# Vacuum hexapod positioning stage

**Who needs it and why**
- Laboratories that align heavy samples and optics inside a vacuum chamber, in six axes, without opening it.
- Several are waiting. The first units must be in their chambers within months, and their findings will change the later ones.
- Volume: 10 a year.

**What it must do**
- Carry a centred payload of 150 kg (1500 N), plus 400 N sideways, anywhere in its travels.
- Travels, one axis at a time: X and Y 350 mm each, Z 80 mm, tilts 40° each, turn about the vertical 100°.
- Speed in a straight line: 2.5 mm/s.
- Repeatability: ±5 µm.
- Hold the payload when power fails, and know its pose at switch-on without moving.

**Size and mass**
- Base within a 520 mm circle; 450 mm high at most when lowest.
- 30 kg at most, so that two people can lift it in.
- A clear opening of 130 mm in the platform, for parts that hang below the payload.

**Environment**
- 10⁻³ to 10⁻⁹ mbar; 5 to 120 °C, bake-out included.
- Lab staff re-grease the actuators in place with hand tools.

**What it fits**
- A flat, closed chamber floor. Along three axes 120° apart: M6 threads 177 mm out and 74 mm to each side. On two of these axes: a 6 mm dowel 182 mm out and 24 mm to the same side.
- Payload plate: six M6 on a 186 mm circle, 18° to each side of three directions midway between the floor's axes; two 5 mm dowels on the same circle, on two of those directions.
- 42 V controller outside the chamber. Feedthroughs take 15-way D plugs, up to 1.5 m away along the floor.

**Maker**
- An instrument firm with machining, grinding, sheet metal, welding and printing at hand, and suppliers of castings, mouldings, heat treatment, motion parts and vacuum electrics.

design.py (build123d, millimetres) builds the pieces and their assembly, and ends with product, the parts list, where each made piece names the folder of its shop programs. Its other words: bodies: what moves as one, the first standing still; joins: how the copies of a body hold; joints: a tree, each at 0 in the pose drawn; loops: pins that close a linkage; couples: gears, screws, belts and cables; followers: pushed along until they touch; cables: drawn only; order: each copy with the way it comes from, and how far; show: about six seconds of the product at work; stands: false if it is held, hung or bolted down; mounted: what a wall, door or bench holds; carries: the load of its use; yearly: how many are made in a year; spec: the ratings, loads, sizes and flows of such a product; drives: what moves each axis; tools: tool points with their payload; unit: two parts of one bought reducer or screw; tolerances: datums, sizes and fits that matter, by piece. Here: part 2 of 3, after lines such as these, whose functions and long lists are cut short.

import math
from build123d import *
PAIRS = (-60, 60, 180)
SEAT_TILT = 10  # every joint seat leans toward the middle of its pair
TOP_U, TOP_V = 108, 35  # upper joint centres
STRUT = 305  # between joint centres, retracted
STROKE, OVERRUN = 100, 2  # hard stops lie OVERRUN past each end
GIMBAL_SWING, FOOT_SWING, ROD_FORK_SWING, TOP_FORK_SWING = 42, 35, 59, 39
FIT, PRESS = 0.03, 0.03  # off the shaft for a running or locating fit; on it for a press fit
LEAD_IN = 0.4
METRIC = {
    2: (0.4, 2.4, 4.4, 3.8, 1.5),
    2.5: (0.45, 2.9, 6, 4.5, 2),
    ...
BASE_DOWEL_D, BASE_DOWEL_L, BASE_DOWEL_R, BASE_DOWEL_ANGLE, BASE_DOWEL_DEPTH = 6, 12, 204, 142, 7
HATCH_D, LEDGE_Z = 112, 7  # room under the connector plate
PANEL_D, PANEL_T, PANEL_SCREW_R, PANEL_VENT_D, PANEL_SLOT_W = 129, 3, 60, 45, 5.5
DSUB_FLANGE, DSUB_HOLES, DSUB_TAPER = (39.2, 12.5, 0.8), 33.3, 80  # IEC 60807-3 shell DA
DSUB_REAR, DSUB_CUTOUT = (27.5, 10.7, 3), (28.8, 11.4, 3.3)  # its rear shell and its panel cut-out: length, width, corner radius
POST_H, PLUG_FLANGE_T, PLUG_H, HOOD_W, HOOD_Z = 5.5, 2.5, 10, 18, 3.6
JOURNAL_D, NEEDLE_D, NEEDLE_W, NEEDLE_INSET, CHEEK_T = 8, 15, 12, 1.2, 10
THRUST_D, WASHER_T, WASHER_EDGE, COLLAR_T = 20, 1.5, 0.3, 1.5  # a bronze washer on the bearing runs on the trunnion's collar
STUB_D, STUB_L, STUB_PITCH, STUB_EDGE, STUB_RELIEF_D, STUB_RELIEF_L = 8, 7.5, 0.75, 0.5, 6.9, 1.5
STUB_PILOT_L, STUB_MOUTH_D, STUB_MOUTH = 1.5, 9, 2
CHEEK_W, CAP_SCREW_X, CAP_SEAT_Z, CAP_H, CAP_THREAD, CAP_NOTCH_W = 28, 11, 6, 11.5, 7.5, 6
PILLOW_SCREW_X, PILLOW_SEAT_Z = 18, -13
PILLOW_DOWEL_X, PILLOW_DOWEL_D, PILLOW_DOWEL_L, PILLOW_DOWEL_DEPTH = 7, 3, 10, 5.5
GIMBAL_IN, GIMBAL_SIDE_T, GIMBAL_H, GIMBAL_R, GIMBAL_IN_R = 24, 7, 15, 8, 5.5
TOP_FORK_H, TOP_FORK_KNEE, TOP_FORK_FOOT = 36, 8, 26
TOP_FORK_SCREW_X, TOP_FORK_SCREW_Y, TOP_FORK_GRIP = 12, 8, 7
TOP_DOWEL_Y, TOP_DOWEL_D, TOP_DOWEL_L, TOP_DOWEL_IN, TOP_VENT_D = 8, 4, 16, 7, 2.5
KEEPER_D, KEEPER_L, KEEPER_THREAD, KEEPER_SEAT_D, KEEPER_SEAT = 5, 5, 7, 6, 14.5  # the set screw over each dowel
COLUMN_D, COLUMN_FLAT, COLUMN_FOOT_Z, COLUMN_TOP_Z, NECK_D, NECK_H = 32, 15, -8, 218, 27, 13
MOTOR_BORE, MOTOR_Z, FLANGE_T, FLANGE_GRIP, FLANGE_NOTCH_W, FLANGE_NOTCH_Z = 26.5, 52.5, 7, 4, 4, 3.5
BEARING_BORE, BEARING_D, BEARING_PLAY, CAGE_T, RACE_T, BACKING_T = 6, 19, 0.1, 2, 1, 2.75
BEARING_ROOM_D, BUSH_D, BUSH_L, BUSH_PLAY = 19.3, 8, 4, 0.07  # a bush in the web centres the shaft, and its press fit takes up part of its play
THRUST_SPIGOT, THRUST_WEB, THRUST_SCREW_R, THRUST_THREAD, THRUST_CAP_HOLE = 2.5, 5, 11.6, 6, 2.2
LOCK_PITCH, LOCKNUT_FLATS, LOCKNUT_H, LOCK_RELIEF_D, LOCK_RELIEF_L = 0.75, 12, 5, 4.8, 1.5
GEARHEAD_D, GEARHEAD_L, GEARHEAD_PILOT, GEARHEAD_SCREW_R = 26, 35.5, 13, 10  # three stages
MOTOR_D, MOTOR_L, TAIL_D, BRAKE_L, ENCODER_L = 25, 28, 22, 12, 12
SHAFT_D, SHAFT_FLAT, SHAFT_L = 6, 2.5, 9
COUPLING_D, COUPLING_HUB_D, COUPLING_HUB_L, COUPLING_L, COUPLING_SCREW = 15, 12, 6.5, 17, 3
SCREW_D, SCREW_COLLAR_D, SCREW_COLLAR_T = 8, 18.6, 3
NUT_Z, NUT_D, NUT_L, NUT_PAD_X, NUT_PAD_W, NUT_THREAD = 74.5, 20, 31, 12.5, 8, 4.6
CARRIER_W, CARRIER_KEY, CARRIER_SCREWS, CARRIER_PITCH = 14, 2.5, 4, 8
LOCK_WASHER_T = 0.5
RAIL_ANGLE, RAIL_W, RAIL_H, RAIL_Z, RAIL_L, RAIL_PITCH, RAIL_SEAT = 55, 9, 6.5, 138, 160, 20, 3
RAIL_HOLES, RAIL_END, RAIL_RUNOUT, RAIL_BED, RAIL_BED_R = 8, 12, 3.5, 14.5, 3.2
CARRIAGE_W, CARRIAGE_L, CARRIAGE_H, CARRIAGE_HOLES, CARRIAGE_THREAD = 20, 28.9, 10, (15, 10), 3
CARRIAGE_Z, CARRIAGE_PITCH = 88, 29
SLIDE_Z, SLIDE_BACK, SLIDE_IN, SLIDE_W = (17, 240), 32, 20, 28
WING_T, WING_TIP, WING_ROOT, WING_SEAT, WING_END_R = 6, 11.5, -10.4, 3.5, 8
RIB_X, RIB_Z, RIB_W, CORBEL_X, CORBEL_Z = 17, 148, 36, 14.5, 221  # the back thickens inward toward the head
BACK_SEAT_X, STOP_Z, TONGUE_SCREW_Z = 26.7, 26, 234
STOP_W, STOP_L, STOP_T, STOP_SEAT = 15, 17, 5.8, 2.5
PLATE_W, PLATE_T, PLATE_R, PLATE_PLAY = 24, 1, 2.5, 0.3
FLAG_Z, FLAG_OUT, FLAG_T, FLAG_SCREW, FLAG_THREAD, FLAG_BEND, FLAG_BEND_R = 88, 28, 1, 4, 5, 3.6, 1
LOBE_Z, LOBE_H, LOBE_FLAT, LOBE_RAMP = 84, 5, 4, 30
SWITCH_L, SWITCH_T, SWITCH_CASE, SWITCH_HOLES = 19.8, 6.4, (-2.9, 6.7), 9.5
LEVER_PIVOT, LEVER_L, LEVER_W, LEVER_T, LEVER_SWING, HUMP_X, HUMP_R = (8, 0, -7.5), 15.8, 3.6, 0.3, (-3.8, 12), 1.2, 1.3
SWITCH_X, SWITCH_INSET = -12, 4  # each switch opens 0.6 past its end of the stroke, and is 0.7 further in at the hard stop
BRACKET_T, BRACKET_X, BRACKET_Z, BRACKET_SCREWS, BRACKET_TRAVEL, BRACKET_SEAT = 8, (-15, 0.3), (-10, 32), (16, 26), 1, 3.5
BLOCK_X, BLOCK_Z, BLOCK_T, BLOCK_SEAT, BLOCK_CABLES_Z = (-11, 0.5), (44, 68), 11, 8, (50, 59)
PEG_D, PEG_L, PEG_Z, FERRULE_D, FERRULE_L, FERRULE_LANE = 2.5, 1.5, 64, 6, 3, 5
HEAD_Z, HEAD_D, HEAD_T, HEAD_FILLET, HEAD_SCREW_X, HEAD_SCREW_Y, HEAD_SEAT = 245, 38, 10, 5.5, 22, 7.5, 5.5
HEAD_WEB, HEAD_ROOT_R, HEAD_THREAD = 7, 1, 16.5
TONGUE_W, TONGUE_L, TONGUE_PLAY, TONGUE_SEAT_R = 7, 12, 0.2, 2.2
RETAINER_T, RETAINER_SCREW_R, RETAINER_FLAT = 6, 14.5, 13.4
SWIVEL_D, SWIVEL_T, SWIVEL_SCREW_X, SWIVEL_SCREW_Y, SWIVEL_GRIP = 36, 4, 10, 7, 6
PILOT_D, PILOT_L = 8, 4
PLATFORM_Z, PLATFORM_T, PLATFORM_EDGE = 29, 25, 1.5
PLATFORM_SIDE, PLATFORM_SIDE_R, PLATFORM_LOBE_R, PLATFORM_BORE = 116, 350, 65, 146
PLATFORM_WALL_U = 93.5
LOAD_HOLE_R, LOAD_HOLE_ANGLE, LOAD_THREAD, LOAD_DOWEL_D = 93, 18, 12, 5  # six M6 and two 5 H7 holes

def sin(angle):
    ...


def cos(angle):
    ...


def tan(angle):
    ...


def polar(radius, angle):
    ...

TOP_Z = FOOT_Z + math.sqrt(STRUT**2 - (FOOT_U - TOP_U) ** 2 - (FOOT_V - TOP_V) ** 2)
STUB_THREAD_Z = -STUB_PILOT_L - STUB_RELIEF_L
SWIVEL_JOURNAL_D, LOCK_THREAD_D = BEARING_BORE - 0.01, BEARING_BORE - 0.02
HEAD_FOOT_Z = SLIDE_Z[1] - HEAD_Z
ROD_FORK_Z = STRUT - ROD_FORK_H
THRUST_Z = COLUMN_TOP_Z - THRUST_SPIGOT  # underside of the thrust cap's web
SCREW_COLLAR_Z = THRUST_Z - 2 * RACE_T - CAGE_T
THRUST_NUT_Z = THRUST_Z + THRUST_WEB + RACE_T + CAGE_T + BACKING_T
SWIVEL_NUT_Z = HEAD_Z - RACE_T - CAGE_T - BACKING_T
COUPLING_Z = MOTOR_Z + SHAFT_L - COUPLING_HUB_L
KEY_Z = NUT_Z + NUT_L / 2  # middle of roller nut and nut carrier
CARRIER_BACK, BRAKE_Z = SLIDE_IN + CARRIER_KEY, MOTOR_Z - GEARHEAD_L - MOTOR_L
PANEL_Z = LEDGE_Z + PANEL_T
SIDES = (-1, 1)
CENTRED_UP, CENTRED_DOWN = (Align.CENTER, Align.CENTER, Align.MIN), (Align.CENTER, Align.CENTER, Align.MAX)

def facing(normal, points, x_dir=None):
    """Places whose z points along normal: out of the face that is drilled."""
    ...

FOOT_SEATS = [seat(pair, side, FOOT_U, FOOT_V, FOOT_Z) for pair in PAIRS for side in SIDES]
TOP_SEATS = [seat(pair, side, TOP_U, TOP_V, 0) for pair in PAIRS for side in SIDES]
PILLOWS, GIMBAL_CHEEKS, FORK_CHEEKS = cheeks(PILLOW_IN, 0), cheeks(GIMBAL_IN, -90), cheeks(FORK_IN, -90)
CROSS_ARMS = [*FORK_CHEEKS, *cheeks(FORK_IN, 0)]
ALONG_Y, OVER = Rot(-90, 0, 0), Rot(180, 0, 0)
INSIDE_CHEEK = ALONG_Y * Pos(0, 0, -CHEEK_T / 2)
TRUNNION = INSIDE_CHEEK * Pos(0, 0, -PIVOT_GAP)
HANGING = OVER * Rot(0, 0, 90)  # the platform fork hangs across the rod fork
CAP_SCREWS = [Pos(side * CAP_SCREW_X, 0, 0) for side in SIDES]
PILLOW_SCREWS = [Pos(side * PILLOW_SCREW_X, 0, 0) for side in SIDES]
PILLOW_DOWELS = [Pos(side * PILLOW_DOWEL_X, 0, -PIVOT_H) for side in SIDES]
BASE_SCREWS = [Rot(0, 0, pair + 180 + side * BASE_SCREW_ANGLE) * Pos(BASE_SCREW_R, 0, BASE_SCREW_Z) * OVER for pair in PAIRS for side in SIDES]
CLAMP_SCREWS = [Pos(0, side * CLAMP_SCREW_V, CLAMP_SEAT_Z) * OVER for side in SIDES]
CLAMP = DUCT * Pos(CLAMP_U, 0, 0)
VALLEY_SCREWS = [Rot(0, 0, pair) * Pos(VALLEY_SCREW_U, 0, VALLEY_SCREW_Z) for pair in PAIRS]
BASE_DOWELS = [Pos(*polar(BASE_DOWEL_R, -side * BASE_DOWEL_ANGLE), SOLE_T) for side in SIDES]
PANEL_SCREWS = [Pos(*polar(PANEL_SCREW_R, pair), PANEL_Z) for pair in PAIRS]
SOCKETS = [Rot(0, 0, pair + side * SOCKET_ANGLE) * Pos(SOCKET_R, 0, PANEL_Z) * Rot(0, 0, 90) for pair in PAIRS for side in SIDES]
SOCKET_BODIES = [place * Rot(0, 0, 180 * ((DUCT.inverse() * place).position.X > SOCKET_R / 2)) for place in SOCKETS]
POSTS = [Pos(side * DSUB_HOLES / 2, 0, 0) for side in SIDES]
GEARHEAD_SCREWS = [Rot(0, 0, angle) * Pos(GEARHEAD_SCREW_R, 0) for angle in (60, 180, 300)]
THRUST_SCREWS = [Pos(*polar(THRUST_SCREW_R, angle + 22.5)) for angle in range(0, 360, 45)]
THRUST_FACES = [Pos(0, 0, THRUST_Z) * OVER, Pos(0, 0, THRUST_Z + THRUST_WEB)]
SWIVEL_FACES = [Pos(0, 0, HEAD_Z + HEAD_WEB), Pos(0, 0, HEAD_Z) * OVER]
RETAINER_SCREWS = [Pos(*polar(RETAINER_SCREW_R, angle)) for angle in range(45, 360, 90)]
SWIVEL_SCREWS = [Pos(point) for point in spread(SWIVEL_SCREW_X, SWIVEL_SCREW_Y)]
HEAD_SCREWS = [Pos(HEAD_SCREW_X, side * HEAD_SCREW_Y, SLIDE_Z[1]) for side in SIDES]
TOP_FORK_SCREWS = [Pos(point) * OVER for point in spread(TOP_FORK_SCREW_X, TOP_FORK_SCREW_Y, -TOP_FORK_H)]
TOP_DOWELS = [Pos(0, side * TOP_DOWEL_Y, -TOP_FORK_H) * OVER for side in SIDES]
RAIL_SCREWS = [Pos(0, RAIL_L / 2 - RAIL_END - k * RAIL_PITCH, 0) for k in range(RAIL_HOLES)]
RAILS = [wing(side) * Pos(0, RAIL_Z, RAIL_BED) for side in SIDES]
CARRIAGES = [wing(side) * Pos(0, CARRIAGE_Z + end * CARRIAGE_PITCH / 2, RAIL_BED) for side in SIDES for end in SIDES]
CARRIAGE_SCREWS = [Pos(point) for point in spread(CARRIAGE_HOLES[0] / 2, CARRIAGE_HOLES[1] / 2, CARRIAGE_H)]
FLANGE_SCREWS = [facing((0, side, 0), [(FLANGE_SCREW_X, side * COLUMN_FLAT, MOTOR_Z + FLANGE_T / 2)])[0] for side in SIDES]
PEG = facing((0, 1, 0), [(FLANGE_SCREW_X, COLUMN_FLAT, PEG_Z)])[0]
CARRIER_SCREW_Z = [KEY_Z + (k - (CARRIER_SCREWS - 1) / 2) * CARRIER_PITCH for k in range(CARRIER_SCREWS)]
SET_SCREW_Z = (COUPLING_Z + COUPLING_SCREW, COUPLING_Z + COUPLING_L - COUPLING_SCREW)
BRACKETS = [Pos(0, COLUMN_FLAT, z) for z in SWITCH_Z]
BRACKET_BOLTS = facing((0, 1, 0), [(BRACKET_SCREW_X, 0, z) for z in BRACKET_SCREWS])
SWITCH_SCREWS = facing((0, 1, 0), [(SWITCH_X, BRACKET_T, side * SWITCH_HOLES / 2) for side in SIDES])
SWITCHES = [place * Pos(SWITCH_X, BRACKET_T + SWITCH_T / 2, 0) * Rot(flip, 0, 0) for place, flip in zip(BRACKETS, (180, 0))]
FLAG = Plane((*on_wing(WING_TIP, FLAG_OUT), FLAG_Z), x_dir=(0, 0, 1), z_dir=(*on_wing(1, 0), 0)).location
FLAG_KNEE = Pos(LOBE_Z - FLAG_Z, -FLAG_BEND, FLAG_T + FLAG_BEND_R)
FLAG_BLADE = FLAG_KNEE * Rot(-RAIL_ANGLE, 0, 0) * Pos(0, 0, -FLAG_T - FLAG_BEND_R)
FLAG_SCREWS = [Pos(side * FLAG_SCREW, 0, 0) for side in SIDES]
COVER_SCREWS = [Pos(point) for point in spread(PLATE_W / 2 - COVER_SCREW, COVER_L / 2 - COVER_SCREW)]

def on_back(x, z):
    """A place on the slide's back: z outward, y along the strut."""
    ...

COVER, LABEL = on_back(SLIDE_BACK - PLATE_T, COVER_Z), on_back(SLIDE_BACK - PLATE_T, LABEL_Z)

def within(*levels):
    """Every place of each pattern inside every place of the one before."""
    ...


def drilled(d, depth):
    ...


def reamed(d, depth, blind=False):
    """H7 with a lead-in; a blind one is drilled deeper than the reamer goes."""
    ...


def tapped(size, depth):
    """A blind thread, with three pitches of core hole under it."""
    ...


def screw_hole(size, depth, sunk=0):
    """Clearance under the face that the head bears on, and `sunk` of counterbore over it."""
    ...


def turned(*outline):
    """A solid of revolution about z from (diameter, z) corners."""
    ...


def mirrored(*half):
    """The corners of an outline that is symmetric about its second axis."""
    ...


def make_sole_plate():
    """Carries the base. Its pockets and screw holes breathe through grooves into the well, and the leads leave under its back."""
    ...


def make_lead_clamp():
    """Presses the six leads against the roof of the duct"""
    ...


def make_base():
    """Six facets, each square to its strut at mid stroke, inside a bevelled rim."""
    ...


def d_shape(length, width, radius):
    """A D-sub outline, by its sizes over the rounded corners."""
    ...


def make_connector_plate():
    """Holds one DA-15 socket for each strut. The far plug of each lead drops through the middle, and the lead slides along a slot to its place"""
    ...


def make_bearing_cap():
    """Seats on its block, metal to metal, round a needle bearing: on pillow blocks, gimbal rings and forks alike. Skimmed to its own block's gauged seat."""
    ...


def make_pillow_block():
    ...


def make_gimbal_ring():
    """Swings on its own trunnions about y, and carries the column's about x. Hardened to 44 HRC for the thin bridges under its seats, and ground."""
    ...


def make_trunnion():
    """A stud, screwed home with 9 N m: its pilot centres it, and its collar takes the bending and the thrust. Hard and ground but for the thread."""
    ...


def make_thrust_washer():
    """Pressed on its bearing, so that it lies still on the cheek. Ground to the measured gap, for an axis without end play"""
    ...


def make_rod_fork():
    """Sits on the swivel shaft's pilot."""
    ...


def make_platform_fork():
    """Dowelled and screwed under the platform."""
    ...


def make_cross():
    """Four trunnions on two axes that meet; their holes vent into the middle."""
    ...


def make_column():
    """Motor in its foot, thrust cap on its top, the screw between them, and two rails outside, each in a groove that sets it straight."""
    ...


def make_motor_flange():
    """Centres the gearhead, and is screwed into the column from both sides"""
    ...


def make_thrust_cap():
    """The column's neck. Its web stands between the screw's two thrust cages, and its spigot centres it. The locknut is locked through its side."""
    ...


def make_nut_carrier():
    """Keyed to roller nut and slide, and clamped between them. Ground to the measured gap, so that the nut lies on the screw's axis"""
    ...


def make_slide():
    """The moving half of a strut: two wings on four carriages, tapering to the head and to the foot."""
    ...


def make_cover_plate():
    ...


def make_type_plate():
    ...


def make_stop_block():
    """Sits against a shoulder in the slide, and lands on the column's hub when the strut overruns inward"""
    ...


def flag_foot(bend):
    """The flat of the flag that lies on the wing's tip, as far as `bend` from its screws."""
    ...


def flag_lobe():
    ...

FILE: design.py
def make_switch_flag():
    """Its lobe is bent square to the levers of the limit switches, and presses each one down a ramp"""
    with BuildPart() as part:
        extrude(flag_foot(FLAG_BEND), FLAG_T)
        revolve(part.faces().sort_by(Axis.Y)[0], Axis(FLAG_KNEE.position, (-1, 0, 0)), RAIL_ANGLE)
        extrude(FLAG_BLADE * flag_lobe(), FLAG_T)
    return part.part


def make_switch_bracket():
    """Slides toward the flag under its two screws, to set where the switch opens."""
    with BuildPart() as part:
        with Locations((BRACKET_X[0], 0, BRACKET_Z[0])):
            Box(BRACKET_X[1] - BRACKET_X[0], BRACKET_SEAT, BRACKET_Z[1] - BRACKET_Z[0], align=Align.MIN)
            Box(SWITCH_X + SWITCH_CASE[1] - BRACKET_X[0], BRACKET_T, -2 * BRACKET_Z[0], align=Align.MIN)
        with BuildSketch(*[Plane(place.position, x_dir=(1, 0, 0), z_dir=(0, 1, 0)) for place in BRACKET_BOLTS]):
            SlotCenterToCenter(2 * BRACKET_TRAVEL, METRIC[3][1])
        extrude(amount=BRACKET_T, mode=Mode.SUBTRACT)
        with Locations(*SWITCH_SCREWS):
            drilled(2, BRACKET_T)
    return part.part


def make_head():
    """Reaches from the slide's end over the strut's axis, and houses the swivel. Two M6 hold its foot down on the corbel, and its tongue locates it."""
    with BuildPart() as part:
        with BuildSketch(Plane.XY.offset(HEAD_FOOT_Z)) as outline:
            Circle(HEAD_D / 2)
            Rectangle(SLIDE_BACK, SLIDE_W, align=(Align.MIN, Align.CENTER))
            fillet([corner for corner in outline.vertices() if 0 < corner.X < HEAD_D / 2], HEAD_FILLET)
        extrude(amount=HEAD_T - HEAD_FOOT_Z)
        with BuildSketch(Plane.XZ):
            with Locations((CORBEL_X, 0)):
                RectangleRounded(HEAD_D, HEAD_T, HEAD_ROOT_R, align=(Align.MAX, Align.MAX))
        extrude(amount=HEAD_D, both=True, mode=Mode.SUBTRACT)
        with Locations((SLIDE_IN, 0, HEAD_FOOT_Z)):
            Box(SLIDE_IN - CORBEL_X, TONGUE_W, TONGUE_L, align=(Align.MAX, Align.CENTER, Align.MAX))
        with Locations((0, 0, HEAD_T)):
            reamed(BEARING_ROOM_D, HEAD_T - HEAD_WEB)
        with Locations((0, 0, HEAD_WEB)):
            reamed(BUSH_D, HEAD_WEB)
        with Locations(*within(RETAINER_SCREWS, OVER)):
            drilled(3, HEAD_T)
        with Locations(*within(HEAD_SCREWS, Pos(0, 0, HEAD_SEAT - SLIDE_Z[1]))):
            screw_hole(6, HEAD_SEAT - HEAD_FOOT_Z, sunk=HEAD_T)
        with Locations(on_back(SLIDE_IN, TONGUE_SCREW_Z - HEAD_Z)):
            drilled(4, SLIDE_IN - CORBEL_X)
    return part.part


def make_swivel_retainer():
    """Rings the swivel's lower thrust cage: it centres the fixed race, and keeps the grease in."""
    bore = BEARING_ROOM_D
    with BuildPart() as part:
        turned((bore, -RETAINER_T), (HEAD_D, -RETAINER_T), (HEAD_D, 0), (bore + 2 * LEAD_IN, 0), (bore, -LEAD_IN))
        split(bisect_by=Plane.YZ.offset(RETAINER_FLAT), keep=Keep.BOTTOM)
        with Locations(*RETAINER_SCREWS):
            screw_hole(3, RETAINER_T)
    return part.part


def make_swivel_shaft():
    """Lets the upper joint turn about the strut. Hardened to 40 HRC for the neck of its M6x0.75 end, and ground."""
    journal, pilot, blank = SWIVEL_JOURNAL_D, PILOT_D - FIT, LOCK_THREAD_D
    end = SWIVEL_NUT_Z - ROD_FORK_Z
    tip = end - LOCKNUT_H
    with BuildPart() as part:
        turned(
            (0, tip), (blank - 1.2, tip), (blank, tip + 0.6), (blank, end),
            (LOCK_RELIEF_D, end), (LOCK_RELIEF_D, end + LOCK_RELIEF_L), (journal, end + LOCK_RELIEF_L), (journal, -SWIVEL_T),
            (SWIVEL_D, -SWIVEL_T), (SWIVEL_D, 0),
            (pilot, 0), (pilot, PILOT_L - LEAD_IN), (pilot - 2 * LEAD_IN, PILOT_L), (0, PILOT_L),
        )
        with Locations(*SWIVEL_SCREWS):
            drilled(4, SWIVEL_T)
    return part.part


# ---------------------------------------------------------------- platform
def make_platform():
    """A rounded triangle. Each lobe is cut to a vee underneath, for the forks of one pair."""
    top = PLATFORM_Z + PLATFORM_T
    ridge = TOP_FORK_H / cos(SEAT_TILT) - TOP_V * tan(SEAT_TILT)
    with BuildPart() as part:
        with BuildSketch(Plane.XY.offset(PLATFORM_Z)) as outline:
            Circle(PLATFORM_SIDE_R)
            for pair in PAIRS:
                with Locations(Rot(0, 0, pair) * Pos(PLATFORM_SIDE_R - PLATFORM_SIDE, 0)):
                    Circle(PLATFORM_SIDE_R, mode=Mode.INTERSECT)
            fillet(outline.vertices(), PLATFORM_LOBE_R)
            Circle(PLATFORM_BORE / 2, mode=Mode.SUBTRACT)
        extrude(amount=PLATFORM_T)
        chamfer(part.edges().group_by(Axis.Z)[-1], PLATFORM_EDGE)
        for pair in PAIRS:
            with BuildSketch(Plane(Rot(0, 0, pair) * Plane.YZ.offset(PLATFORM_WALL_U).location)):
                eaves = ridge + PLATFORM_SIDE * tan(SEAT_TILT)
                Polygon((-PLATFORM_SIDE, 0), (PLATFORM_SIDE, 0), (PLATFORM_SIDE, eaves), (0, ridge), (-PLATFORM_SIDE, eaves), align=None)
            extrude(amount=PLATFORM_SIDE, mode=Mode.SUBTRACT)
        with Locations(*within(TOP_SEATS, HANGING, TOP_FORK_SCREWS, Pos(0, 0, TOP_FORK_GRIP))):
            screw_hole(5, TOP_FORK_GRIP, sunk=PLATFORM_T)
        with Locations(*within(TOP_SEATS, HANGING, TOP_DOWELS, OVER)):
            reamed(TOP_DOWEL_D, PLATFORM_T)
        with Locations(*within(TOP_SEATS, HANGING, TOP_DOWELS, Pos(0, 0, KEEPER_SEAT))):
            Cylinder(KEEPER_SEAT_D / 2, PLATFORM_T, align=CENTRED_UP, mode=Mode.SUBTRACT)
            tapped(KEEPER_D, KEEPER_THREAD)
        with Locations(*[(*polar(LOAD_HOLE_R, pair + 180 + side * LOAD_HOLE_ANGLE), top) for pair in PAIRS for side in SIDES]):
            drilled(6, LOAD_THREAD)
            drilled(6 - METRIC[6][0], PLATFORM_T)
        with Locations(*[(*polar(LOAD_HOLE_R, pair + 180), top) for pair in PAIRS[:2]]):
            reamed(LOAD_DOWEL_D, PLATFORM_T)
    return part.part


# ---------------------------------------------------------------- bought parts, to their catalogue sizes
def make_screw(size, length):
    """ISO 4762 in silvered stainless steel. The vent bore through it is left out"""
    _, _, _, head, key = METRIC[size]
    with BuildPart() as part:
        turned((0, -length), (0.76 * size, -length), (size, 0.12 * size - length), (size, 0), (head, 0), (head, 0.9 * size), (head - 0.2 * size, size), (0, size))
        with BuildSketch(Plane.XY.offset(size)):
            RegularPolygon(key / 2, 6, major_radius=False)
        extrude(amount=-0.55 * size, mode=Mode.SUBTRACT)
    return part.part


def make_lock_screw():
    """M3x8 with a captive, serrated lock washer; z = 0 under the washer."""
    with BuildPart() as part:
        Cylinder(3, LOCK_WASHER_T, align=CENTRED_UP)
        with Locations((0, 0, LOCK_WASHER_T)):
            add(make_screw(3, 8))
    return part.part


def make_set_screw(size, length, key):
    with BuildPart() as part:
        turned((0, -length), (0.76 * size, -length), (size, 0.12 * size - length), (size, 0), (0, 0))
        with BuildSketch():
            RegularPolygon(key / 2, 6, major_radius=False)
        extrude(amount=-0.4 * length, mode=Mode.SUBTRACT)
    return part.part


def make_dowel(d, length):
    """ISO 2338. The flat that vents a blind hole is left out"""
    with BuildPart() as part:
        Cylinder(d / 2, length, align=CENTRED_UP)
        chamfer(part.edges().filter_by(GeomType.CIRCLE), d / 10)
    return part.part


def make_locknut():
    """A precision nut. The radial M3 grub screw at half its height, which locks it on its thread, is left out"""
    with BuildPart() as part:
        with BuildSketch():
            RegularPolygon(LOCKNUT_FLATS / 2, 6, major_radius=False)
            Circle(BEARING_BORE / 2, mode=Mode.SUBTRACT)
        extrude(amount=LOCKNUT_H)
    return part.part


def make_needle_bearing():
    """The outer ring with its needles, which lie on the journal."""
    with BuildPart() as part:
        turned((JOURNAL_D, 0), (NEEDLE_D, 0), (NEEDLE_D, NEEDLE_W), (JOURNAL_D, NEEDLE_W))
        chamfer(part.edges().filter_by(GeomType.CIRCLE), 0.2)
    return part.part


def make_thrust_ring(thickness):
    """A race, or the cage with its needles."""
    with BuildPart() as part:
        Cylinder(BEARING_D / 2, thickness, align=CENTRED_UP)
        Hole((BEARING_BORE + BEARING_PLAY) / 2)
    return part.part


def make_bush():
    with BuildPart() as part:
        Cylinder((BUSH_D + PRESS) / 2, BUSH_L, align=CENTRED_UP)
        chamfer(part.edges().sort_by(Axis.Z)[0], LEAD_IN)
        Hole((BEARING_BORE + BUSH_PLAY) / 2)
    return part.part


def make_gearhead():
    with BuildPart() as part:
        turned(
            (0, -GEARHEAD_L), (GEARHEAD_D, -GEARHEAD_L), (GEARHEAD_D, 0), (GEARHEAD_PILOT - FIT, 0), (GEARHEAD_PILOT - FIT, 2),
            (SHAFT_D + 0.06, 2), (SHAFT_D + 0.06, -7.97), (18.06, -7.97), (18.06, -12.03), (0, -12.03),
        )
        with Locations(*GEARHEAD_SCREWS):
            drilled(2.5, 5.5)
    return part.part


def make_gearhead_shaft():
    """With its planet carrier."""
    with BuildPart() as part:
        turned((0, -12), (18, -12), (18, -8), (SHAFT_D, -8), (SHAFT_D, SHAFT_L - 0.4), (SHAFT_D - 0.8, SHAFT_L), (0, SHAFT_L))
        with Locations((SHAFT_FLAT, 0, SHAFT_L - COUPLING_HUB_L)):
            Box(SHAFT_D, SHAFT_D, SHAFT_L, align=(Align.MIN, Align.CENTER, Align.MIN), mode=Mode.SUBTRACT)
    return part.part


def make_can(d, length):
    """The motor, and the brake and the encoder behind it."""
    with BuildPart() as part:
        Cylinder(d / 2, length, align=CENTRED_DOWN)
        chamfer(part.edges().filter_by(GeomType.CIRCLE), 0.5)
    return part.part


def make_coupling():
    """Two hubs, each with a D bore and a set screw, and the cross slider between them."""
    hub, rim = COUPLING_HUB_D, COUPLING_HUB_L - 1.5
    with BuildPart() as part:
        turned((0, 0), (hub, 0), (hub, rim), (COUPLING_D, rim), (COUPLING_D, COUPLING_L - rim), (hub, COUPLING_L - rim), (hub, COUPLING_L), (0, COUPLING_L))
        with BuildSketch():
            Circle(SHAFT_D / 2)
            split(bisect_by=Plane.YZ.offset(SHAFT_FLAT), keep=Keep.BOTTOM)
        extrude(amount=COUPLING_L, mode=Mode.SUBTRACT)
        with Locations(*[on_back(hub / 2, z - COUPLING_Z) for z in SET_SCREW_Z]):
            drilled(3, hub / 2)
    return part.part


def make_roller_screw():
    """Ground, with finished ends: a flat for the coupling, and a collar, a journal and M6x0.75 for the thrust cages."""
    journal, end, collar = BEARING_BORE, THRUST_NUT_Z + LOCKNUT_H, SCREW_COLLAR_Z - SCREW_COLLAR_T
    shoulder = COUPLING_Z + COUPLING_L
    foot = shoulder - COUPLING_HUB_L
    with BuildPart() as part:
        turned(
            (0, foot), (SHAFT_D - 0.8, foot), (SHAFT_D, foot + 0.4), (SHAFT_D, shoulder), (SCREW_D, shoulder), (SCREW_D, collar), (SCREW_COLLAR_D, collar),
            (SCREW_COLLAR_D, SCREW_COLLAR_Z), (journal, SCREW_COLLAR_Z), (journal, end - 0.4), (journal - 0.8, end), (0, end),
        )
        with Locations((SHAFT_FLAT, 0, shoulder)):
            Box(SHAFT_D, SHAFT_D, SHAFT_L, align=(Align.MIN, Align.CENTER, Align.MAX), mode=Mode.SUBTRACT)
    return part.part


def make_roller_nut():
    """A sleeve round its rollers, with a ground pad and four M4."""
    with BuildPart() as part:
        with BuildSketch():
            Circle(NUT_D / 2)
            Polygon((0, -NUT_D / 2), (NUT_PAD_X, -NUT_PAD_W / 2), (NUT_PAD_X, NUT_PAD_W / 2), (0, NUT_D / 2), align=None)
        extrude(amount=NUT_L)
        chamfer(part.faces().sort_by(Axis.X)[-1].edges().filter_by(Axis.Y), LEAD_IN)
        Hole(SCREW_D / 2 + FIT)
        with Locations(*[on_back(NUT_PAD_X, z - NUT_Z) for z in CARRIER_SCREW_Z]):
            drilled(4, NUT_THREAD)
    return part.part


def rail_section(play=0):
    half = RAIL_W / 2 + play
    with BuildSketch(Plane.XZ) as section:
        Polygon(*mirrored((half, 0), (half, 3.7), (half - 0.9, 4.6), (half, 5.5), (half, RAIL_H + play)), align=None)
    return section.sketch


def make_rail():
    with BuildPart() as part:
        extrude(rail_section(), RAIL_L / 2, both=True)
        with Locations(*within(RAIL_SCREWS, Pos(0, 0, RAIL_SEAT))):
            screw_hole(3, RAIL_SEAT, sunk=RAIL_H)
    return part.part


def make_carriage():
    with BuildPart() as part:
        with Locations((0, 0, CARRIAGE_H)):
            Box(CARRIAGE_W, 18.9, CARRIAGE_H - 2, align=CENTRED_DOWN)
        with Locations((0, 0, CARRIAGE_H - 0.3)):
            Box(CARRIAGE_W - 0.6, CARRIAGE_L, CARRIAGE_H - 2.3, align=CENTRED_DOWN)  # end caps
        extrude(rail_section(0.04), CARRIAGE_L, both=True, mode=Mode.SUBTRACT)
        with Locations(*CARRIAGE_SCREWS):
            drilled(3, CARRIAGE_THREAD)
    return part.part


def make_limit_switch():
    """The case, with two ears for its lever."""
    x, _, z = LEVER_PIVOT
    with BuildPart() as part:
        with BuildSketch(Plane.XZ):
            with Locations((SWITCH_CASE[0], 0)):
                Rectangle(SWITCH_CASE[1] - SWITCH_CASE[0], SWITCH_L, align=(Align.MIN, Align.CENTER))
            with Locations((x - 0.5, z)):
                Rectangle(2.8, 3)
            with Locations((x, z)):
                Circle(0.43, mode=Mode.SUBTRACT)
            with Locations(*[(0, side * SWITCH_HOLES / 2) for side in SIDES]):
                Circle(METRIC[2][1] / 2, mode=Mode.SUBTRACT)
        extrude(amount=SWITCH_T / 2, both=True)
        with Locations((SWITCH_CASE[1], 0, 0)):
            Box(SWITCH_T, LEVER_W + 0.1, SWITCH_L, align=(Align.MIN, Align.CENTER, Align.CENTER), mode=Mode.SUBTRACT)
    return part.part


def make_limit_switch_lever():
    """Ends in a hump, the simulated roller; z = 0 at its pivot."""
    with BuildPart() as part:
        with BuildSketch(Plane.XZ):
            Rectangle(LEVER_T, LEVER_L + HUMP_R, align=(Align.CENTER, Align.MIN))
            with Locations((0, LEVER_L)):
                Rectangle(HUMP_X, 2 * HUMP_R, align=(Align.MIN, Align.CENTER))
            with Locations((HUMP_X, LEVER_L)):
                Circle(HUMP_R)
        extrude(amount=LEVER_W / 2, both=True)
        with Locations(ALONG_Y):
            Cylinder(0.4, SWITCH_T)
    return part.part


def lever_on_ramp():
    """The angle at which the lower switch's lever lies on the flag, with the strut retracted."""
    corner = (SWITCHES[0] * Pos(LEVER_PIVOT)).inverse() * FLAG * FLAG_BLADE * Pos(-LOBE_FLAT / 2, -LOBE_H)
    rise = corner.position.X * cos(LOBE_RAMP) - corner.position.Z * sin(LOBE_RAMP) - HUMP_R
    return LOBE_RAMP + math.degrees(math.asin(rise / math.hypot(HUMP_X, LEVER_L)) - math.atan2(HUMP_X, LEVER_L))


def make_terminal_block():
    """Joins the leads of motor, encoder and switches to the two braided cables, which it holds in crimped ferrules."""
    with BuildPart() as part:
        with Locations((BLOCK_X[0], COLUMN_FLAT, BLOCK_Z[0])):
            Box(BLOCK_X[1] - BLOCK_X[0], BLOCK_T, BLOCK_Z[1] - BLOCK_Z[0], align=Align.MIN)
        chamfer(part.faces().sort_by(Axis.Y)[-1].edges(), 0.5)
        with Locations(FLANGE_SCREWS[1] * Pos(0, 0, BLOCK_SEAT)):
            screw_hole(3, BLOCK_SEAT, sunk=BLOCK_T)
        with Locations(PEG):
            Cylinder(PEG_D / 2 - 0.1, PEG_L, align=CENTRED_DOWN)
        with Locations(*facing((-1, 0, 0), [(BLOCK_X[0], COLUMN_FLAT + BLOCK_T / 2, z) for z in BLOCK_CABLES_Z])):
            Cylinder(FERRULE_D / 2, FERRULE_L, align=CENTRED_UP)
    return part.part


def dsub_shell(grow=0):
    """The keyed outline of shell DA."""
    with BuildSketch() as shell:
        Trapezoid(25.2 + 2 * grow, 7.9 + 2 * grow, DSUB_TAPER)
        fillet(shell.vertices(), 2.5 + grow)
    return shell.sketch


def make_socket():
    """A vacuum DA-15 socket with crimped contacts: the strut's plug goes on from above, and its own lead leaves the low hood toward +y."""
    with BuildPart() as part:
        Box(*DSUB_FLANGE, align=CENTRED_UP)
        extrude(dsub_shell(), DSUB_FLANGE[2] + POST_H - 0.3)
        extrude(d_shape(*DSUB_REAR), -PANEL_T)
        Box(HOOD_W, DSUB_CUTOUT[1] - 2, PANEL_Z - 1, align=CENTRED_DOWN)
        with Locations(*within(POSTS, Pos(0, 0, DSUB_FLANGE[2]))):
            drilled(3.1, DSUB_FLANGE[2])
    return part.part


def make_jack_post():
    with BuildPart() as part:
        with BuildSketch():
            RegularPolygon(2.4, 6, major_radius=False, rotation=30)
        extrude(amount=POST_H)
        Cylinder(1.5, 4.5, align=CENTRED_DOWN)
        with Locations((0, 0, POST_H)):
            drilled(3, 4.5)
    return part.part


def make_plug():
    """Its hood holds the two cables in crimped ferrules."""
    with BuildPart() as part:
        Box(*DSUB_FLANGE[:2], PLUG_FLANGE_T, align=CENTRED_UP)
        with BuildSketch():
            RectangleRounded(26, DSUB_FLANGE[1] - 1, 2)
        extrude(amount=PLUG_H)
        with Locations(*[(side * FERRULE_LANE, 0, PLUG_H) for side in SIDES]):
            Cylinder(FERRULE_D / 2, FERRULE_L, align=CENTRED_UP)
        extrude(dsub_shell(0.5), 0.3 - POST_H)
        extrude(dsub_shell(0.05), -POST_H, mode=Mode.SUBTRACT)
        with Locations(*within(POSTS, Pos(0, 0, PLUG_FLANGE_T))):
            screw_hole(3, PLUG_FLANGE_T)
    return part.part

# ---------------------------------------------------------------- the six struts in the assembly
class Strut:
    """The frames of one strut's links, retracted. Seats at both ends are parallel, so both joints bend alike."""

    def __init__(self, index):
        self.number = index + 1
        self.foot, self.top = FOOT_SEATS[index], Pos(0, 0, TOP_Z) * TOP_SEATS[index]
        x, y, z = (self.foot.inverse() * self.top).position
        swing, lean = math.degrees(math.atan2(x, z)), -math.degrees(math.asin(y / STRUT))
        self.swing, self.lean = swing, lean
        self.gimbal = self.foot * Rot(0, swing, 0)
        self.column = self.gimbal * Rot(lean, 0, 0)
        self.rod_fork = self.column * Pos(0, 0, STRUT)
        self.cross = self.top * Rot(0, swing, 0)
        self.top_fork = self.top * HANGING
        self.pivots = [*within(self.foot, PILLOWS), *within(self.gimbal, GIMBAL_CHEEKS), *within([self.rod_fork, self.top_fork], FORK_CHEEKS)]


STRUTS = [Strut(index) for index in range(6)]
COLUMNS, ROD_FORKS, TOP_FORKS = ([getattr(strut, link) for strut in STRUTS] for link in ("column", "rod_fork", "top_fork"))
PIVOTS = [pivot for strut in STRUTS for pivot in strut.pivots]
LEVER_ANGLES = (lever_on_ramp(), LEVER_SWING[1])
LEVERS = [place * Pos(LEVER_PIVOT) * Rot(0, angle, 0) for place, angle in zip(SWITCHES, LEVER_ANGLES)]


def up(z):
    return Pos(0, 0, z)


def copies(piece, *levels):
    return [place * piece for place in within(*levels)]


if __name__ == "__main__":
    m2x5, m2x12, m2x18, m25x8 = make_screw(2, 5), make_screw(2, 12), make_screw(2, 18), make_screw(2.5, 8)
    m3x5, m3x6, m3x8, m3x12, m3x16 = (make_screw(3, length) for length in (5, 6, 8, 12, 16))
    m4x10, m4x12, m4x18, m5x16, m6x16, m6x25 = (make_screw(*size) for size in ((4, 10), (4, 12), (4, 18), (5, 16), (6, 16), (6, 25)))
    race, cage, backing_race = (make_thrust_ring(thickness) for thickness in (RACE_T, CAGE_T, BACKING_T))
    bush, locknut = make_bush(), make_locknut()
    plug = up(DSUB_FLANGE[2] + POST_H)
    assembly = Compound(children=[
        make_sole_plate(),  # Sole plate-1
        make_base(),  # Base-1
        *copies(make_dowel(BASE_DOWEL_D, BASE_DOWEL_L), BASE_DOWELS, up(-BASE_DOWEL_L / 2)),  # Base dowel
        *copies(m6x16, BASE_SCREWS),  # Base screw
        *copies(m4x12, VALLEY_SCREWS),  # Valley screw
        up(LEDGE_Z) * make_connector_plate(),  # Connector plate-1
        *copies(m3x8, PANEL_SCREWS),  # Connector plate screw
        *copies(make_socket(), SOCKET_BODIES),  # Socket
        *copies(make_jack_post(), SOCKETS, POSTS, up(DSUB_FLANGE[2])),  # Jack post
        *copies(make_plug(), SOCKET_BODIES, plug),  # Plug
        *copies(m3x6, SOCKETS, plug, POSTS, up(PLUG_FLANGE_T)),  # Plug screw
        CLAMP * make_lead_clamp(),  # Lead clamp-1
        *copies(m3x8, CLAMP, CLAMP_SCREWS),  # Lead clamp screw
        *copies(make_pillow_block(), FOOT_SEATS, PILLOWS),  # Pillow block
        *copies(make_dowel(PILLOW_DOWEL_D, PILLOW_DOWEL_L), FOOT_SEATS, PILLOWS, PILLOW_DOWELS, up(-PILLOW_DOWEL_L / 2)),  # Pillow dowel
        *copies(m4x12, FOOT_SEATS, PILLOWS, PILLOW_SCREWS, up(PILLOW_SEAT_Z)),  # Pillow screw
        *copies(make_trunnion(), PIVOTS, TRUNNION),  # Trunnion
        *copies(make_thrust_washer(), PIVOTS, INSIDE_CHEEK, up(-WASHER_T)),  # Thrust washer
        *copies(make_needle_bearing(), PIVOTS, INSIDE_CHEEK, up(-NEEDLE_INSET)),  # Needle bearing
        *copies(make_bearing_cap(), PIVOTS),  # Bearing cap
        *copies(m3x12, PIVOTS, CAP_SCREWS, up(CAP_SEAT_Z)),  # Cap screw
        *copies(make_gimbal_ring(), [strut.gimbal for strut in STRUTS]),  # Gimbal ring
        *copies(make_column(), COLUMNS),  # Column
        *copies(make_motor_flange(), COLUMNS, up(MOTOR_Z)),  # Motor flange
        *copies(make_gearhead(), COLUMNS, up(MOTOR_Z)),  # Gearhead
        *copies(make_gearhead_shaft(), COLUMNS, up(MOTOR_Z)),  # Gearhead shaft
        *copies(make_can(MOTOR_D, MOTOR_L), COLUMNS, up(MOTOR_Z - GEARHEAD_L)),  # Motor
        *copies(make_can(TAIL_D, BRAKE_L), COLUMNS, up(BRAKE_Z)),  # Brake
        *copies(make_can(TAIL_D, ENCODER_L), COLUMNS, up(BRAKE_Z - BRAKE_L)),  # Encoder
        *copies(m25x8, COLUMNS, GEARHEAD_SCREWS, up(MOTOR_Z + FLANGE_GRIP)),  # Gearhead screw
        *copies(make_lock_screw(), COLUMNS, FLANGE_SCREWS[0]),  # Flange screw with lock washer
        *copies(make_terminal_block(), COLUMNS),  # Terminal block
        *copies(m3x16, COLUMNS, FLANGE_SCREWS[1], up(BLOCK_SEAT)),  # Terminal block screw
        *copies(make_coupling(), COLUMNS, up(COUPLING_Z)),  # Coupling
        *copies(make_set_screw(3, 3, 1.5), COLUMNS, [on_back(SHAFT_FLAT + 3, z) for z in SET_SCREW_Z]),  # Set screw
        *copies(make_roller_screw(), COLUMNS),  # Roller screw
        *copies(make_roller_nut(), COLUMNS, up(NUT_Z)),  # Roller nut
        *copies(race, COLUMNS, THRUST_FACES),  # Thrust bearing fixed race
        *copies(cage, COLUMNS, THRUST_FACES, up(RACE_T)),  # Thrust bearing cage
        *copies(race, COLUMNS, THRUST_FACES[0], up(RACE_T + CAGE_T)),  # Thrust bearing collar race
        *copies(backing_race, COLUMNS, THRUST_FACES[1], up(RACE_T + CAGE_T)),  # Thrust bearing backing race
        *copies(bush, COLUMNS, up(THRUST_Z + (THRUST_WEB - BUSH_L) / 2)),  # Screw bush
        *copies(locknut, COLUMNS, up(THRUST_NUT_Z)),  # Thrust locknut
        *copies(make_thrust_cap(), COLUMNS, up(COLUMN_TOP_Z)),  # Thrust cap
        *copies(m2x18, COLUMNS, THRUST_SCREWS, up(COLUMN_TOP_Z + NECK_H)),  # Thrust cap screw
        *copies(make_rail(), COLUMNS, RAILS),  # Rail
        *copies(m3x6, COLUMNS, RAILS, RAIL_SCREWS, up(RAIL_SEAT)),  # Rail screw
        *copies(make_carriage(), COLUMNS, CARRIAGES),  # Carriage
        *copies(m3x5, COLUMNS, CARRIAGES, CARRIAGE_SCREWS, up(WING_T - WING_SEAT)),  # Carriage screw
        *copies(make_switch_bracket(), COLUMNS, BRACKETS),  # Switch bracket
        *copies(m3x8, COLUMNS, BRACKETS, BRACKET_BOLTS, up(BRACKET_SEAT)),  # Bracket screw
        *copies(make_limit_switch(), COLUMNS, SWITCHES),  # Limit switch
        *copies(make_limit_switch_lever(), COLUMNS, LEVERS),  # Limit switch lever
        *copies(m2x12, COLUMNS, BRACKETS, SWITCH_SCREWS, up(SWITCH_T)),  # Switch screw
        *copies(make_slide(), COLUMNS),  # Slide
        *copies(make_nut_carrier(), COLUMNS, on_back(CARRIER_BACK, KEY_Z)),  # Nut carrier
        *copies(m4x18, COLUMNS, [on_back(BACK_SEAT_X, z) for z in CARRIER_SCREW_Z]),  # Carrier screw
        *copies(make_stop_block(), COLUMNS, on_back(SLIDE_IN + STOP_SEAT, STOP_Z)),  # Stop block
        *copies(m4x10, COLUMNS, on_back(BACK_SEAT_X, STOP_Z)),  # Stop screw
        *copies(make_switch_flag(), COLUMNS, FLAG),  # Switch flag
        *copies(m2x5, COLUMNS, FLAG, FLAG_SCREWS, up(FLAG_T)),  # Flag screw
        *copies(make_cover_plate(), COLUMNS, COVER),  # Cover plate
        *copies(make_type_plate(), COLUMNS, LABEL),  # Type plate
        *copies(m2x5, COLUMNS, [*within(COVER, COVER_SCREWS), LABEL], up(PLATE_T)),  # Plate screw
        *copies(make_head(), COLUMNS, up(HEAD_Z)),  # Head
        *copies(m6x25, COLUMNS, HEAD_SCREWS, up(HEAD_SEAT - HEAD_FOOT_Z)),  # Head screw
        *copies(m4x12, COLUMNS, on_back(BACK_SEAT_X, TONGUE_SCREW_Z)),  # Tongue screw
        *copies(race, COLUMNS, SWIVEL_FACES),  # Swivel bearing fixed race
        *copies(cage, COLUMNS, SWIVEL_FACES, up(RACE_T)),  # Swivel bearing cage
        *copies(race, COLUMNS, SWIVEL_FACES[0], up(RACE_T + CAGE_T)),  # Swivel bearing collar race
        *copies(backing_race, COLUMNS, SWIVEL_FACES[1], up(RACE_T + CAGE_T)),  # Swivel bearing backing race
        *copies(bush, COLUMNS, up(HEAD_Z + (HEAD_WEB - BUSH_L) / 2)),  # Swivel bush
        *copies(make_swivel_retainer(), COLUMNS, up(HEAD_Z)),  # Swivel retainer
        *copies(m3x12, COLUMNS, RETAINER_SCREWS, up(HEAD_Z - RETAINER_T), OVER),  # Retainer screw
        *copies(make_swivel_shaft(), COLUMNS, up(ROD_FORK_Z)),  # Swivel shaft
        *copies(locknut, COLUMNS, up(SWIVEL_NUT_Z - LOCKNUT_H)),  # Swivel locknut
        *copies(make_rod_fork(), ROD_FORKS),  # Rod fork
        *copies(m4x10, COLUMNS, SWIVEL_SCREWS, up(ROD_FORK_Z + SWIVEL_GRIP)),  # Rod fork screw
        *copies(make_cross(), [strut.cross for strut in STRUTS]),  # Cross
        *copies(make_platform_fork(), TOP_FORKS),  # Platform fork
        up(TOP_Z) * make_platform(),  # Platform-1
        *copies(make_dowel(TOP_DOWEL_D, TOP_DOWEL_L), TOP_FORKS, TOP_DOWELS, up(-TOP_DOWEL_IN)),  # Platform dowel
        *copies(make_set_screw(KEEPER_D, KEEPER_L, 2.5), TOP_FORKS, TOP_DOWELS, up(TOP_DOWEL_L - TOP_DOWEL_IN + KEEPER_L)),  # Dowel set screw
        *copies(m5x16, TOP_FORKS, TOP_FORK_SCREWS, up(TOP_FORK_GRIP)),  # Platform screw
    ])


# ---------------------------------------------------------------- the product
def made(name, material, finish, **more):
    return {name: {"folder": name.lower().replace(" ", "_"), "material": material, "finish": finish, **more}}


def bought(what, *names, finish="stainless steel", **more):
    return {name: {"bought": what, "finish": finish, **more} for name in names}


def screws(size, *names, grade="A4-80"):
    """Bored through, so that no blind hole holds air, and silvered, so that no thread galls."""
    return bought(f"ISO4762 {size} vented and silvered {grade}", *names)


def thread(d, pitch, place, depth, male=False):
    return {"male": male, "d": d, "pitch": pitch, "from": point(place), "to": point(place, 0, 0, -depth)}


def trunnion_threads(places, depth):
    return [thread(STUB_D, STUB_PITCH, place, depth - STUB_MOUTH) for place in within(places, TRUNNION, up(-STUB_MOUTH))]


def point(place, x=0, y=0, z=0):
    return [round(value, 4) for value in (place * Pos(x, y, z)).position]


def way(place, x=0, y=0, z=0):
    return [round(value, 6) for value in ((place * Pos(x, y, z)).position - place.position).normalized()]


AL, AL_HARD, STEEL, STEEL_HARD, SHEET = "aluminium 6061-T6", "aluminium 7075-T6", "stainless steel 303", "stainless steel 420", "stainless steel 304"
HIGH_TENSILE = "stainless 12.9"
GEARMOTOR = (
    "vacuum brushless DC motor 42 V 0.51 A, 18 mN m rated at 9300 rpm, 52 mN m peak at 1.45 A, with three-stage planetary gearbox 62:1, 4.5 N m, "
    "spring-applied brake 24 V 2 W, 0.03 N m, batteryless multiturn absolute encoder and temperature sensor"
)
ROLLER_SCREW = "ground stainless recirculating roller screw 8x1 with finished ends and pad-mounted nut, preloaded by its rollers, 11 kN static"
NEEDLES = "stainless full-complement machined-ring needle bearing 8x15x12, preloaded on its journal, 7.6 kN static"
SWITCH = "vacuum limit switch V4 with simulated roller lever, normally closed, 30 V 0.1 A"
GUIDE = "stainless profile rail MGN9 x 160 with two MGN9C carriages"
PIECES = {
    **made("Sole plate", AL, "aluminium"),
    **made("Base", AL, "aluminium"),
    **made("Connector plate", SHEET, "stainless steel"),
    **made("Lead clamp", AL, "aluminium"),
    **made("Pillow block", AL_HARD, "aluminium"),
    **made("Bearing cap", AL_HARD, "aluminium"),
    **made("Gimbal ring", STEEL_HARD, "stainless steel", threads=trunnion_threads(PILLOWS, GIMBAL_SIDE_T)),
    **made("Trunnion", "bearing steel 100Cr6", "chrome", threads=[thread(STUB_D, STUB_PITCH, up(STUB_THREAD_Z), STUB_L + STUB_THREAD_Z, male=True)]),
    **made("Thrust washer", "phosphor bronze", "bronze"),
    **made("Column", AL_HARD, "aluminium", threads=trunnion_threads(GIMBAL_CHEEKS, STUB_L)),
    **made("Motor flange", AL_HARD, "aluminium"),
    **made("Thrust cap", AL_HARD, "aluminium"),
    **made("Nut carrier", STEEL, "stainless steel"),
    **made("Slide", AL_HARD, "aluminium"),
    **made("Cover plate", SHEET, "stainless steel"),
    **made("Type plate", SHEET, "stainless steel"),
    **made("Stop block", STEEL, "stainless steel"),
    **made("Switch flag", SHEET, "stainless steel"),
    **made("Switch bracket", AL, "aluminium"),
    **made("Head", STEEL_HARD, "stainless steel"),
    **made("Swivel retainer", AL_HARD, "aluminium"),
    **made("Swivel shaft", STEEL_HARD, "stainless steel"),
    **made("Rod fork", AL_HARD, "aluminium"),
    **made("Cross", "phosphor bronze", "bronze", threads=trunnion_threads(CROSS_ARMS, STUB_L)),
    **made("Platform fork", AL_HARD, "aluminium"),
    **made("Platform", AL, "aluminium"),
    **screws("M2x5", "Flag screw", "Plate screw"),
    **screws("M2x12", "Switch screw"),
    **screws("M2x18", "Thrust cap screw", grade=HIGH_TENSILE),
    **screws("M2.5x8", "Gearhead screw"),
    **screws("M3x5", "Carriage screw"),
    **screws("M3x6", "Plug screw", "Rail screw"),
    **screws("M3x8", "Connector plate screw", "Lead clamp screw", "Bracket screw"),
    **screws("M3x12", "Cap screw", "Retainer screw", grade=HIGH_TENSILE),
    **screws("M3x16", "Terminal block screw"),
    **screws("M4x10", "Stop screw", "Rod fork screw"),
    **screws("M4x12", "Valley screw", "Pillow screw", "Tongue screw"),
    **screws("M4x18", "Carrier screw", grade=HIGH_TENSILE),
    **screws("M5x16", "Platform screw"),
    **screws("M6x16", "Base screw"),
    **screws("M6x25", "Head screw", grade=HIGH_TENSILE),
    **bought(
        "vented and silvered socket cap screw M3x8 with captive lock washer", "Flange screw with lock washer", grams=0.8,
        threads=[thread(3, 0.5, up(0), 8 - LOCK_WASHER_T, male=True)],
    ),
    **bought("ISO4026 M3x3 silvered A4", "Set screw"),
    **bought("ISO4026 M5x5 vented and silvered A4", "Dowel set screw"),
    **bought(
        "stainless precision locknut M6x0.75", "Thrust locknut", "Swivel locknut", grams=3.8,
        threads=[thread(BEARING_BORE, LOCK_PITCH, up(LOCKNUT_H), LOCKNUT_H)],
    ),
    **bought("ISO2338 3x10 m6 with vent flat", "Pillow dowel"),
    **bought("ISO2338 4x16 h8 with vent flat", "Platform dowel"),
    **bought("ISO2338 6x12 m6 with vent flat", "Base dowel"),
    **bought(NEEDLES, "Needle bearing", material="stainless steel", grams=11),
    **bought("needle thrust bearing cage AXK0619, 6x19x2, 15.5 kN static", "Thrust bearing cage", "Swivel bearing cage", grams=2),
    **bought(
        "hardened needle thrust bearing race AS0619, 6x19x1",
        "Thrust bearing fixed race", "Thrust bearing collar race", "Swivel bearing fixed race", "Swivel bearing collar race", grams=2,
    ),
    **bought("hardened needle thrust bearing race LS0619, 6x19x2.75", "Thrust bearing backing race", "Swivel bearing backing race", grams=5.5),
    **bought("PEEK plain bush 6x8x4", "Screw bush", "Swivel bush", finish="#b5a583 plastic", material="PEEK", grams=0.1),
    **bought(GEARMOTOR, "Gearhead", grams=89, threads=[thread(2.5, 0.45, place, 5.5) for place in GEARHEAD_SCREWS]),
    **bought(GEARMOTOR, "Gearhead shaft", grams=12),
    **bought(GEARMOTOR, "Motor", grams=72),
    **bought(GEARMOTOR, "Brake", grams=26),
    **bought(GEARMOTOR, "Encoder", grams=14),
    **bought(
        "all-steel Oldham coupling 15x17, D bores 6, 3.3 N m rated", "Coupling", grams=15,
        threads=[thread(3, 0.5, on_back(COUPLING_HUB_D / 2, z - COUPLING_Z), 3.5) for z in SET_SCREW_Z],
    ),
    **bought(ROLLER_SCREW, "Roller screw", grams=66, threads=[thread(BEARING_BORE, LOCK_PITCH, up(THRUST_NUT_Z + LOCKNUT_H), LOCKNUT_H + LOCK_RELIEF_L, male=True)]),
    **bought(ROLLER_SCREW, "Roller nut", grams=65, threads=[thread(4, 0.7, on_back(NUT_PAD_X, z - NUT_Z), NUT_THREAD) for z in CARRIER_SCREW_Z]),
    **bought(GUIDE, "Rail", grams=61),
    **bought(GUIDE, "Carriage", grams=16, threads=[thread(3, 0.5, place, CARRIAGE_THREAD) for place in CARRIAGE_SCREWS]),
    **bought(SWITCH, "Limit switch", grams=2.5),
    **bought(SWITCH, "Limit switch lever", grams=0.2),
    **bought("ceramic terminal block, 15 ways, 50 V 2 A", "Terminal block", finish="white plastic", material="ceramic", grams=9),
    **bought("vacuum D-sub socket DA-15, 3 A, with side-entry hood and 2 m lead to a DA-15 plug", "Socket", grams=12),
    **bought("vacuum D-sub plug DA-15 with hood, 3 A", "Plug", grams=14),
    **bought("D-sub jack post M3 x 5.5", "Jack post", grams=0.9, threads=[thread(3, 0.5, up(0), 4.5, male=True), thread(3, 0.5, up(POST_H), 4.5)]),
}

# Copies in one strut, where there is more than one. Pivots count from the foot: pillow blocks, gimbal ring, rod fork, platform fork.
PER_STRUT = {
    "Jack post": 2, "Plug screw": 2, "Pillow block": 2, "Pillow dowel": 4, "Pillow screw": 4, "Trunnion": 8, "Thrust washer": 8,
    "Needle bearing": 8, "Bearing cap": 8, "Cap screw": 16, "Gearhead screw": 3, "Set screw": 2, "Thrust cap screw": 8, "Rail": 2,
    "Rail screw": 2 * RAIL_HOLES, "Carriage": 4, "Carriage screw": 16, "Switch bracket": 2, "Bracket screw": 4, "Limit switch": 2,
    "Limit switch lever": 2, "Switch screw": 4, "Carrier screw": CARRIER_SCREWS, "Flag screw": 2, "Plate screw": 5, "Head screw": 2, "Retainer screw": 4,
    "Rod fork screw": 4, "Platform dowel": 2, "Dowel set screw": 2, "Platform screw": 4,
    "Thrust bearing fixed race": 2, "Thrust bearing cage": 2, "Swivel bearing fixed race": 2, "Swivel bearing cage": 2,
}
ENDS = ("lower", "upper")


def of(strut, *pieces, part=0, parts=1):
    """The names of one strut's copies of these pieces; or of one of so many equal parts of them."""
    names = []
    for piece in pieces:
        count = PER_STRUT.get(piece, 1) // parts
        first = ((strut.number - 1) * parts + part) * count
        names += [f"{piece}-{first + k + 1}" for k in range(count)]
    return names


def one(strut, piece, k=0):
    return of(strut, piece)[k]


def numbered(piece, count):
    return [f"{piece}-{k + 1}" for k in range(count)]


def pins(strut, axis):
    return of(strut, "Trunnion", part=axis, parts=4)


def housings(strut, axis):
    return of(strut, "Needle bearing", "Thrust washer", "Bearing cap", "Cap screw", part=axis, parts=4)


def bodies(strut):
    n = strut.number
    return {
        f"gimbal {n}": [*of(strut, "Gimbal ring"), *pins(strut, 0), *housings(strut, 1)],
        f"column {n}": [*of(
            strut, "Column", "Motor flange", "Gearhead", "Motor", "Brake", "Encoder", "Gearhead screw", "Flange screw with lock washer",
            "Terminal block", "Terminal block screw", "Thrust bearing fixed race", "Screw bush", "Thrust cap", "Thrust cap screw", "Rail", "Rail screw",
            "Switch bracket", "Bracket screw", "Limit switch", "Switch screw",
        ), *pins(strut, 1)],
        f"screw {n}": of(
            strut, "Roller screw", "Gearhead shaft", "Coupling", "Set screw", "Thrust bearing collar race", "Thrust bearing cage",
            "Thrust bearing backing race", "Thrust locknut",
        ),
        f"slide {n}": of(
            strut, "Slide", "Carriage", "Carriage screw", "Roller nut", "Nut carrier", "Carrier screw", "Stop block", "Stop screw",
            "Switch flag", "Flag screw", "Cover plate", "Type plate", "Plate screw", "Head", "Head screw", "Tongue screw",
            "Swivel bearing fixed race", "Swivel bush", "Swivel retainer", "Retainer screw",
        ),
        f"rod fork {n}": [*of(
            strut, "Rod fork", "Rod fork screw", "Swivel shaft", "Swivel bearing collar race", "Swivel bearing cage", "Swivel bearing backing race",
            "Swivel locknut",
        ), *housings(strut, 2)],
        f"cross {n}": [*of(strut, "Cross"), *pins(strut, 2), *pins(strut, 3)],
        **{f"{end} lever {n}": [lever] for end, lever in zip(ENDS, of(strut, "Limit switch lever"))},
    }


def joins(strut):
    """Each needle bearing carries its washer, and is shut in between block and cap, which are screwed tight on each other. Each web holds its bush."""
    washers = zip(of(strut, "Thrust washer"), of(strut, "Needle bearing"))
    return [[*pair, "press"] for pair in (*washers, of(strut, "Screw bush", "Thrust cap"), of(strut, "Swivel bush", "Head"))]


def joints(strut):
    """Gimbal, foot, driven slide, swivel, rod fork and switch levers."""
    n, centre, top = strut.number, point(strut.foot), point(strut.top)
    others = {f"strut {k}": STROKE / 2 for k in range(1, 7) if k != n}

    def hinge(name, on, moves, at, axis, ends=None, drawn=0):
        limits = {"range": [round(end - drawn, 2) for end in ends]} if ends else {}
        return {"name": f"{name} {n}", "type": "hinge", "on": on, "moves": moves, "at": at, "axis": axis, **limits}

    def swings(angle):
        return -angle, angle

    return [
        hinge("gimbal", "base", f"gimbal {n}", centre, way(strut.foot, y=1), swings(GIMBAL_SWING), strut.swing),
        hinge("foot", f"gimbal {n}", f"column {n}", centre, way(strut.gimbal, x=1), swings(FOOT_SWING), strut.lean),
        {
            "name": f"strut {n}", "type": "slide", "on": f"column {n}", "moves": f"slide {n}",
            "at": point(strut.column, z=CARRIAGE_Z), "axis": way(strut.column, z=1), "range": [0, STROKE], "after": others,
        },
        hinge("screw", f"column {n}", f"screw {n}", point(strut.column, z=THRUST_Z + THRUST_WEB / 2), way(strut.column, z=1)),
        hinge("swivel", f"slide {n}", f"rod fork {n}", point(strut.column, z=HEAD_Z + HEAD_WEB / 2), way(strut.column, z=1)),
        hinge("rod fork", f"rod fork {n}", f"cross {n}", top, way(strut.column, x=1), swings(ROD_FORK_SWING), -strut.lean),
        *([hinge("platform fork", f"cross {n}", "platform", top, way(strut.top, y=1), swings(TOP_FORK_SWING), -strut.swing)] if n == 1 else []),
        *[
            hinge(f"{end} lever", f"column {n}", f"{end} lever {n}", point(strut.column * lever), way(strut.column * lever, y=1), LEVER_SWING, angle)
            for end, lever, angle in zip(ENDS, LEVERS, LEVER_ANGLES)
        ],
    ]


def put(names, place=None, travel=0, **axis):
    step = {"put": names if isinstance(names, list) else [names]}
    return {**step, "from": way(place, **axis), "travel": travel} if place else step


def pivot_steps(strut, axis):
    """A trunnion goes into each end of one axis, and a needle bearing with its thrust washer onto it."""
    steps = []
    for k in (2 * axis, 2 * axis + 1):
        pivot, bearing = strut.pivots[k], one(strut, "Needle bearing", k)
        steps += [
            put(one(strut, "Trunnion", k), pivot, 14, y=1),
            {"group": bearing.lower(), "steps": [put(bearing), put(one(strut, "Thrust washer", k), pivot, 4, y=-1)]},
            put(f"@{bearing.lower()}", pivot, 14, y=1),
        ]
    return steps


def cap_steps(strut, axis):
    return [put(of(strut, piece, part=axis, parts=4), strut.pivots[2 * axis], 22, z=1) for piece in ("Bearing cap", "Cap screw")]
